We need a throwaway cuvette for photometers, the small-sample kind. Teaching and clinical labs run colour and enzyme tests all day and often have only 1.5 mL to put in. With that much, the liquid should stand at least 5 mm above the top of the highest beam. Some tests need 2.5 mL, which should stay at least 5 mm below the rim. It's filled by pipette, with water, buffers or dilute acids and alkalis at 15 to 40 °C, and read anywhere from 340 to 900 nm.

It has to suit the instruments people already own, so DIN 58963 applies: 12.5 x 12.5 x 45 mm outside, 10 mm light path. Pockets are 12.65 to 13 mm square, with a spring of about 2 N pressing on the front or rear. The beam is up to 3 mm across and sits 8.5, 15 or 20 mm above the pocket's floor. I want the path within 0.05 mm at the beam's centre for all three, and the whole beam in liquid wherever the cuvette sits in the pocket. Pushing it in should take 5 N at most. The faces the light crosses mustn't rub on the pocket's walls or the bench. If it matters which way round it goes, that must show at a glance. Empty, it should stand on a 10 degree slope.

We'll sell about ten million a year. It all ends up in the bin, so keep each one under 3 g. Our maker is a plastics moulder with eight-cavity tools and a robot at the press. There's nobody to assemble or finish anything by hand.

# The design

## What the beam and the sample ask for

The highest beam is centred at 20 mm and is 3 mm across, so its top edge is at 21.5 mm. With 1.5 mL inside, the liquid must therefore reach 26.5 mm. With 2.5 mL it must stay below 40 mm.

Forces in use are small. The spring gives 2 N, and a user may press on the rim with 5 N. If a finger bears on one side's flat alone, 0.4 x 10 mm, that is 5 / 4 = 1.3 MPa. Optics, filling and moulding set the sizes, not strength.

## Getting 1.5 mL above the beam

| Option | Result at the brief's limits | Verdict |
|---|---|---|
| Square bore, 10 x 10 mm, full height | 1.5 mL stands 15 mm deep, about 16.7 mm above the foot; the 20 mm beam passes over it | Out |
| Narrow slot, full height | About 1.9 mL to the brim; 2.5 mL does not fit | Out |
| Narrow slot below, square reservoir above | 1.5 mL stands at 28.4 mm; brim at 3.25 mL | Chosen |

The slot is long in the beam's direction and runs from the floor at 1.7 mm up to 20 mm. It holds about 0.78 mL. Shoulders, some 32 degrees from vertical, open it to the reservoir at 24.5 mm and add 0.33 mL. The remaining 0.39 mL stands 3.9 mm deep in the reservoir.

The slot is 4 mm wide at the floor and 4.5 mm at its top. Two limits hold it there:

- **Not narrower.** At the 8.5 mm beam the slot is 4.19 mm wide, and its R0.1 corners leave 3.99 mm flat. A 3 mm beam then has 0.49 mm a side. In a 13 mm pocket the cuvette can sit (13 - 12.5) / 2 = 0.25 mm off centre, which leaves 0.24 mm as a reserve for moulding. A slot 0.5 mm narrower throughout would clip the beam.
- **Not much wider.** With 1 mm more width, 1.5 mL would stand at only 26.4 mm.

## Keeping 10 mm at three beam heights

The inside is formed by a core drawn out through the mouth, so the window faces need draft, and draft changes the path with height. With 0.5 degrees a side, the path would run from 9.90 to 10.10 mm between the lowest and highest beams. I use 0.2 degrees in slot and funnel, and make the path exact midway, at 14.25 mm. It is then 9.96 mm at the 8.5 mm beam, 10.01 mm at 15 mm and 10.04 mm at 20 mm.

The reservoir above takes the full 0.5 degrees on all four faces, since no beam crosses it.

## Filling a square pocket around a narrow slot

| Option | Result | Verdict |
|---|---|---|
| Solid plastic beside the slot | 3.7 mm thick; about 1 g heavier, so 3.4 g | Out |
| Bare slot below the reservoir | 6 mm wide foot; tips below atan(3 / 22) = 8 degrees; nothing guides it beside the beam | Out |
| Corner posts tied to the slot by thin wings | 2.35 g; square outline kept down to the lead-ins | Chosen |

Cooling time grows with the square of thickness, so the solid version would also cool some 14 times as long as a 1 mm wall. Ten million a year from eight cavities is 1.25 million shots. At an assumed 6,000 press hours that leaves 17 s each.

Pockets open downward under both shoulders, and a channel runs beside each post, front and rear. The wings between them are 0.84 to 1.03 mm thick. They reach the bench 4.6 mm either side of centre. With the centre of mass about 22 mm up, the empty cuvette tips at atan(4.6 / 22) = 12 degrees.

The posts are straight, 12.5 mm apart over their outer sides. Narrowed to 12 mm at the foot, they could be drawn from the cavity like the side walls. But the cuvette would then miss the standard's width and could sit 0.46 mm off centre at the lowest beam, which leaves that beam 0.03 mm. So the two slides that form the front and rear also shape the posts' outer sides.

## Windows that stay clear, and a way round that shows

Each window is 4.5 mm wide and 23 mm high, sunk 0.2 mm below its frame. A flat pocket wall or bench therefore touches the face round it, not the window.

The cuvette has to face the right way: after a quarter turn the beam would cross only 4.2 to 4.5 mm of liquid instead of 10. The square outline can't prevent this, so an arrow is sunk into the upper front face. Arrow and windows are polished and the face round them is matt, so they stand out without printing.

## Entering the pocket

A ramp 0.5 mm high, 30 degrees from vertical, runs under each window and its frame. With friction of 0.3, lifting a 2 N spring takes 2 x (tan(30° + 16.7°) + 0.3) = 2.7 N. A 45 degree ramp would take 4.3 N. After that the cuvette slides at 2 x 0.3 x 2 = 1.2 N. Across the beam, 1.65 mm chamfers on the wings and a slanted facet under each post lead it in.

## One moulding, and what the tool asks

Polystyrene is clear, bears the listed samples and flows easily through walls near 1 mm. Acrylic would also serve, but is about 12% denser and flows less easily. Polypropylene is too cloudy.

| Piece or region | Material | Process | What it asks of the shape |
|---|---|---|---|
| Cuvette, 1 off | PS medical, clear | Injection moulding, eight to a shot | Even walls, mostly 0.84 to 1.2 mm |
| Reservoir, funnel, slot | same | One polished core, drawn through the mouth | Every section widens upward |
| Side walls, side pockets | same | Cavity | 0.5 degrees or more on walls and pockets; 0.35 degrees on the slants from side wall to post |
| Front and rear, outer sides of the posts up to the rim | same | Two slides, lifting square off | No draft on windows or matt, nor on the posts' outer sides, which are at most 1.6 mm deep; 2 degrees in the channels; flash along the posts 0.05 mm at most |
| Underside | same | Pin gate, 0.8 mm | Central, so melt rises evenly round the thin core; gate pip ends 0.3 mm clear of the bench |
| Rim | same | Stripper plate | A flat outside the R0.5 mouth, so no ejector marks a window |

The floor is 1 mm thick above a 0.7 mm recess, which hides the gate pip.

## Bought parts and order of work

Nothing is bought and nothing is assembled. The piece is moulded, broken from its gate, stripped from the core and taken out by robot. It is sorted by cavity, so that a blank and its samples can come from the same one, then sampled and packed.

## Check against the brief

- **1.5 mL, 5 mm above the highest beam:** met, 6.9 mm.
- **2.5 mL, 5 mm below the rim:** met, 7.0 mm.
- **Outside 12.5 x 12.5 x 45 mm:** met, both ways and down to the lead-ins. The flash allowed along the posts makes it 12.5 + 2 x 0.05 = 12.6 mm across the beam, which still enters a 12.65 mm pocket.
- **Path within 0.05 mm:** missed with a 40 °C sample. At 20 °C it is drawn at ±0.04 mm; to be tested. That leaves 0.01 mm for moulding, a fifth of the shrinkage over 10 mm. First shots from every cavity must be measured. A 40 °C sample also warms the plastic by 20 °C and lengthens the path by 10 x 20 x 0.00007 = 0.014 mm, to 10.054 mm at the 20 mm beam. That is a miss, so the core's 0.2 degree draft must come down before release.
- **Whole beam in liquid:** met, with 0.49 - 0.25 = 0.24 mm to spare in the widest pocket. The window is wider than the slot at the lower beams, so a beam over 3 mm could pass through plastic.
- **5 N to push in:** 2.7 N worked; to be tested. A spring standing further in than the 0.29 mm deep ramp can lift relies on its own curve.
- **Windows clear of walls and bench:** met, 0.2 mm. A spring narrower than the 4.8 mm opening could still rub one.
- **Way round visible:** met by the arrow, if the user looks; nothing blocks a wrong turn.
- **10 degree slope, empty:** met, about 12 degrees.
- **Under 3 g:** met, 2.35 g.
- **340 to 900 nm:** to be tested, above all at 340 nm, where polystyrene begins to absorb.
- **Samples at 15 to 40 °C:** met, as polystyrene softens only above about 80 °C; solvents such as acetone would craze it.
- **Filled by pipette:** met, the mouth is 10.4 mm wide and a tip's end about 1 mm.
- **Ten million a year, no handwork:** the shape allows it; the cycle is to be tested.

Two moulding risks remain. Stripping may take an estimated 500 to 830 N on about 22.8 mm² of rim, up to 36 MPa, which is high for polystyrene still warm from the mould. The solid corners above the channels are nearly twice the wall thickness and could sink. Both need a trial of the tool.

design.py (build123d, millimetres) builds the pieces and their assembly, and ends with product, the parts list, where each made piece names the folder of its shop programs. Its other words: bodies: what moves as one, the first standing still; order: each copy with the way it comes from, and how far; yearly: how many are made in a year; spec: the ratings, loads, sizes and flows of such a product.

FILE: design.py
"""Disposable semi-micro cuvette, 1.5 mL: one clear polystyrene moulding. The beam runs along y."""
from math import atan, radians, tan

from build123d import *


# Outside: the standard cuvette (DIN 58963), for a holder of 12.65 to 13
SIZE = 12.5
HEIGHT = 45
FOOT_CHAMFER = 1.65
LEAD_IN = 0.5          # under the windows and their frames, for the holder's mouth and spring
LEAD_ANGLE = 30
BEAD_WIDTH = 1.2       # at the foot; the corner beads run on down as posts, of the same depth
BEAD_HEIGHT = 0.15     # at the rim; the side wall falls away below it
CORNER_RADIUS = 0.25
EDGE_RADIUS = 0.15
DRAFT = 0.5

# Sample room: 3.25 mL to the brim; 1.5 mL stands 28.4 above the foot, and 3 mL 2.3 under the rim
PATH = 10              # the standard light path (DIN 58963)
BEAMS = (8.5, 20)      # the lowest and highest beam of standard holders; the path is exact midway
PATH_DRAFT = 0.2       # in slot and funnel, where more would spoil the path: 9.96 to 10.04 at these beams
MOUTH_WIDTH = 10.4
MOUTH_RADIUS = 0.5     # outside it the rim is flat, for the stripper
FUNNEL_Z = 24.5
SLOT_Z = 20
SLOT_TOP = 4.5
SLOT_BOTTOM = 4
SLOT_RADIUS = 0.1      # leaves a flat 4 wide at the lowest beam: 3 of beam, 0.5 of play in the widest holder and 0.5 in reserve for moulding
FLOOR_Z = 1.7
FLOOR_RADIUS = 0.08
WALL = 1

# Front and rear: matt, with polished windows and arrow
MATT = "VDI 3400 Ref 21"
WINDOW_WIDTH = 4.5
WINDOW_HEIGHT = 23
ARROW_WIDTH = 5
ARROW_LENGTH = 6.6
SUNK = 0.2             # windows and arrow lie this far under the face
BEVEL = 35             # on the edges of windows and arrow
CHANNEL_TOP = 22
CHANNEL_X = 5          # from the middle to the post
CHANNEL_DRAFT = 2

# Sides
POCKET_WIDTH = 8       # between the wings, at the shoulder
KNEE_Z = 19.9          # where the shoulder's underside meets the slot's wall

# Underside
RECESS_DEPTH = 0.7
RECESS_DRAFT = 10
RECESS_RADIUS = 0.2
GATE_D = 0.8
PIP_Z = 0.3            # the gate's neck, where it tears off clear of the bench

# Use
GRIP_Z = 40            # where the fingers pinch the side walls
HOLDER_DEPTH = 30
EMPTY_N = 0.023
FILLED_N = 0.038       # with 1.5 mL of water
SPRING_N = 2           # a usual holder's spring, on the front or rear
FRICTION = 0.3


def lean(length, angle=DRAFT):
    return length * tan(radians(angle))


FUNNEL_WIDTH = MOUTH_WIDTH - 2 * lean(HEIGHT - FUNNEL_Z)
FRAME_FOOT = SLOT_BOTTOM / 2 + WALL
FRAME_TOP = SLOT_TOP / 2 + WALL
POST_CHAMFER = FOOT_CHAMFER + BEAD_WIDTH
SLIDING_N = 2 * FRICTION * SPRING_N                                         # on the spring and on the wall opposite
RAMP_N = SPRING_N * (tan(radians(LEAD_ANGLE) + atan(FRICTION)) + FRICTION)  # while the lead-in lifts the spring


def bead_width(z):
    return BEAD_WIDTH + lean(z - FOOT_CHAMFER)


def side_x(z):
    return SIZE / 2 - BEAD_HEIGHT - lean(HEIGHT - z)


def room_depth(z):
    return PATH + 2 * lean(min(z, FUNNEL_Z) - sum(BEAMS) / 2, PATH_DRAFT) + 2 * lean(max(z - FUNNEL_Z, 0))


def shoulder_x(z):
    return FRAME_TOP + (FUNNEL_WIDTH - SLOT_TOP) / 2 * (z - KNEE_Z) / (FUNNEL_Z - SLOT_Z)


def make_cuvette():
    front, rear = Plane.XZ.offset(SIZE / 2), Plane.XZ.rotated((0, 0, 180)).offset(SIZE / 2)
    with BuildPart() as cuvette:
        # Square body, its side walls set back between four corner beads; the slides shape the beads' straight outer sides
        for z in (0, HEIGHT):
            with BuildSketch(Plane.XY.offset(z)):
                RectangleRounded(SIZE, SIZE, CORNER_RADIUS)
                with PolarLocations(SIZE / 2, 2):
                    Trapezoid(SIZE - 2 * bead_width(z), SIZE / 2 - side_x(z), 45, rotation=90,
                              align=(Align.CENTER, Align.MIN), mode=Mode.SUBTRACT)
        loft(ruled=True)

        # Slot, funnel and reservoir, with a rounded floor and mouth; the reservoir has the full draft all round
        with BuildPart(mode=Mode.SUBTRACT) as room:
            for z, width in ((FLOOR_Z, SLOT_BOTTOM), (SLOT_Z, SLOT_TOP), (FUNNEL_Z, FUNNEL_WIDTH), (HEIGHT, MOUTH_WIDTH)):
                with BuildSketch(Plane.XY.offset(z)):
                    RectangleRounded(width, room_depth(z), SLOT_RADIUS if z <= SLOT_Z else CORNER_RADIUS)
            loft(ruled=True)
            fillet(room.edges().group_by(Axis.Z)[0], FLOOR_RADIUS)
        fillet(cuvette.faces().sort_by(Axis.Z)[-1].inner_wires()[0].edges(), MOUTH_RADIUS)

        # A pocket under each shoulder, between the wings
        with BuildPart(mode=Mode.SUBTRACT):
            for z, x in ((0, FRAME_FOOT), (KNEE_Z, FRAME_TOP), (FUNNEL_Z, shoulder_x(FUNNEL_Z))):
                with BuildSketch(Plane.XY.offset(z)), Locations((x, 0)):
                    RectangleRounded(SIZE, POCKET_WIDTH + 2 * lean(FUNNEL_Z - z), CORNER_RADIUS, align=(Align.MIN, Align.CENTER))
            loft(ruled=True)
            mirror(about=Plane.YZ)

        # A round-edged channel beside each post, front and rear, running out at the foot
        with BuildPart(mode=Mode.SUBTRACT) as channels:
            with BuildSketch(front) as outline:
                Polygon((FRAME_FOOT, -WALL), (CHANNEL_X, -WALL), (CHANNEL_X, CHANNEL_TOP),
                        (shoulder_x(CHANNEL_TOP), CHANNEL_TOP), (FRAME_TOP, KNEE_Z), align=None)
                fillet(outline.vertices(), CORNER_RADIUS)
            extrude(amount=-BEAD_WIDTH, taper=CHANNEL_DRAFT)
            fillet(channels.edges().group_by(Axis.Y)[-1], EDGE_RADIUS)
            mirror(about=Plane.YZ)
            mirror(about=Plane.XZ)
        levels = cuvette.edges().filter_by_position(Axis.Z, WALL, CHANNEL_TOP + EDGE_RADIUS).group_by(Axis.Y)
        fillet(levels[0] + levels[-1], EDGE_RADIUS)

        # Two windows, recessed against scratches
        with BuildSketch(front.offset(-SUNK), rear.offset(-SUNK)):
            Rectangle(WINDOW_WIDTH, WINDOW_HEIGHT, align=(Align.CENTER, Align.MIN))
        extrude(amount=SUNK, taper=-BEVEL, mode=Mode.SUBTRACT)

        # Arrow on the face that meets the beam
        with BuildSketch(front.offset(-SUNK)):
            Polygon((0, HEIGHT - ARROW_LENGTH), (ARROW_WIDTH / 2, HEIGHT), (-ARROW_WIDTH / 2, HEIGHT), align=None)
        extrude(amount=SUNK, taper=-BEVEL, mode=Mode.SUBTRACT)

        # Lead-ins along the beam: a ramp under each window and under its frame
        with BuildPart(mode=Mode.SUBTRACT):
            for y, width in ((SIZE / 2 - SUNK, WINDOW_WIDTH), (SIZE / 2, SIZE)):
                with BuildSketch(Plane.YZ):
                    Polygon((y - lean(LEAD_IN, LEAD_ANGLE), 0), (SIZE, 0), (SIZE, LEAD_IN), (y, LEAD_IN), align=None)
                extrude(amount=width / 2, both=True)
            mirror(about=Plane.XZ)

        # Lead-ins across it: a chamfer on the wings and a facet under each post
        for sx in (1, -1):
            split(bisect_by=Plane((sx * SIZE / 2, 0, FOOT_CHAMFER), z_dir=(-sx, 0, 1)))
            for sy in (1, -1):
                split(bisect_by=Plane((sx * SIZE / 2, sy * SIZE / 2, POST_CHAMFER), z_dir=(-sx, -sy, 1)))

        # Recess under the floor, round the gate's pip
        with BuildPart(mode=Mode.SUBTRACT) as recess:
            with BuildSketch():
                RectangleRounded(SLOT_BOTTOM, PATH, 2 * CORNER_RADIUS)
            extrude(amount=RECESS_DEPTH, taper=RECESS_DRAFT)
            fillet(recess.edges().group_by(Axis.Z)[-1], RECESS_RADIUS)
        with BuildSketch(Plane.XY.offset(PIP_Z)):
            Circle(GATE_D / 2)
        extrude(amount=RECESS_DEPTH, taper=-RECESS_DRAFT)
    return cuvette.part


if __name__ == "__main__":
    cuvette = make_cuvette()
    assembly = Compound(children=[
        Location((0, 0, 0)) * cuvette,  # Cuvette-1
    ])

pinch = {"grip": "Cuvette-1", "at": [side_x(GRIP_Z), 0, GRIP_Z]}
product = {
    "name": "Disposable semi-micro cuvette, 1.5 mL",
    "yearly": 10000000,
    "pieces": {"Cuvette": {"folder": "cuvette", "material": "PS medical", "finish": "clear"}},
    "bodies": {"cuvette": ["Cuvette-1"]},
    "order": [{"put": ["Cuvette-1"]}],
    "spec": {
        "size": [SIZE, SIZE, HEIGHT],
        "grams": 2.35,
        "mates": [["Cuvette-1", "cuvette"]],
        "wetted": ["Cuvette-1"],
        "meets": ["water"],  # also buffers, dilute acids and alkalis; no solvents, no autoclave
        "range_c": [10, 50],
        "loads": [{"on": "Cuvette-1", "newtons": 5, "way": [0, 0, -1], "at": [0, (SIZE + room_depth(HEIGHT)) / 4, HEIGHT]}],
        "acts": [
            {"act": "lift", "mate": "bench", "from": 0, "to": HOLDER_DEPTH, **pinch, "by": ["weight"],
             "curve": [[0, EMPTY_N], [HOLDER_DEPTH, EMPTY_N]], "source": "worked"},
            # In the next two the cuvette is held still, and the travel is that of the tip or the tissue
            {"act": "hold while it is filled", "mate": "pipette tip", "from": 0, "to": 20, **pinch,
             "by": ["weight", "the tip's touch on a shoulder"],
             "curve": [[0, EMPTY_N], [19, EMPTY_N], [20, 0.2]], "source": "estimated"},
            {"act": "wipe the windows", "mate": "tissue", "from": 0, "to": WINDOW_HEIGHT, **pinch,
             "by": ["friction of the tissue"],
             "curve": [[0, 0.6], [1, 0.5], [WINDOW_HEIGHT, 0.5]], "source": "estimated"},
            {"act": "push into holder", "mate": "cuvette holder", "from": 0, "to": HOLDER_DEPTH, **pinch,
             "by": ["friction of the holder's spring", "the holder's floor"],
             "curve": [[0, -FILLED_N], [LEAD_IN, RAMP_N], [2 * LEAD_IN, SLIDING_N - FILLED_N],
                       [HOLDER_DEPTH - 0.2, SLIDING_N - FILLED_N], [HOLDER_DEPTH, 3]],
             "source": "worked from an estimated spring"},
            {"act": "pull out of holder", "mate": "cuvette holder", "from": 0, "to": HOLDER_DEPTH, **pinch,
             "by": ["friction of the holder's spring", "weight"],
             "curve": [[0, 1.5], [1, SLIDING_N + FILLED_N], [HOLDER_DEPTH - LEAD_IN, SLIDING_N + FILLED_N],
                       [HOLDER_DEPTH, FILLED_N]],
             "source": "worked from an estimated spring"},
            # Degrees of tilt against N mm about the fingers
            {"act": "tip to pour out", "mate": "waste beaker", "from": 0, "to": 120, **pinch, "by": ["weight"],
             "curve": [[0, 0], [45, 0.5], [80, 0.6], [100, 0.4], [120, 0.35]], "source": "worked"},
        ],
    },
}
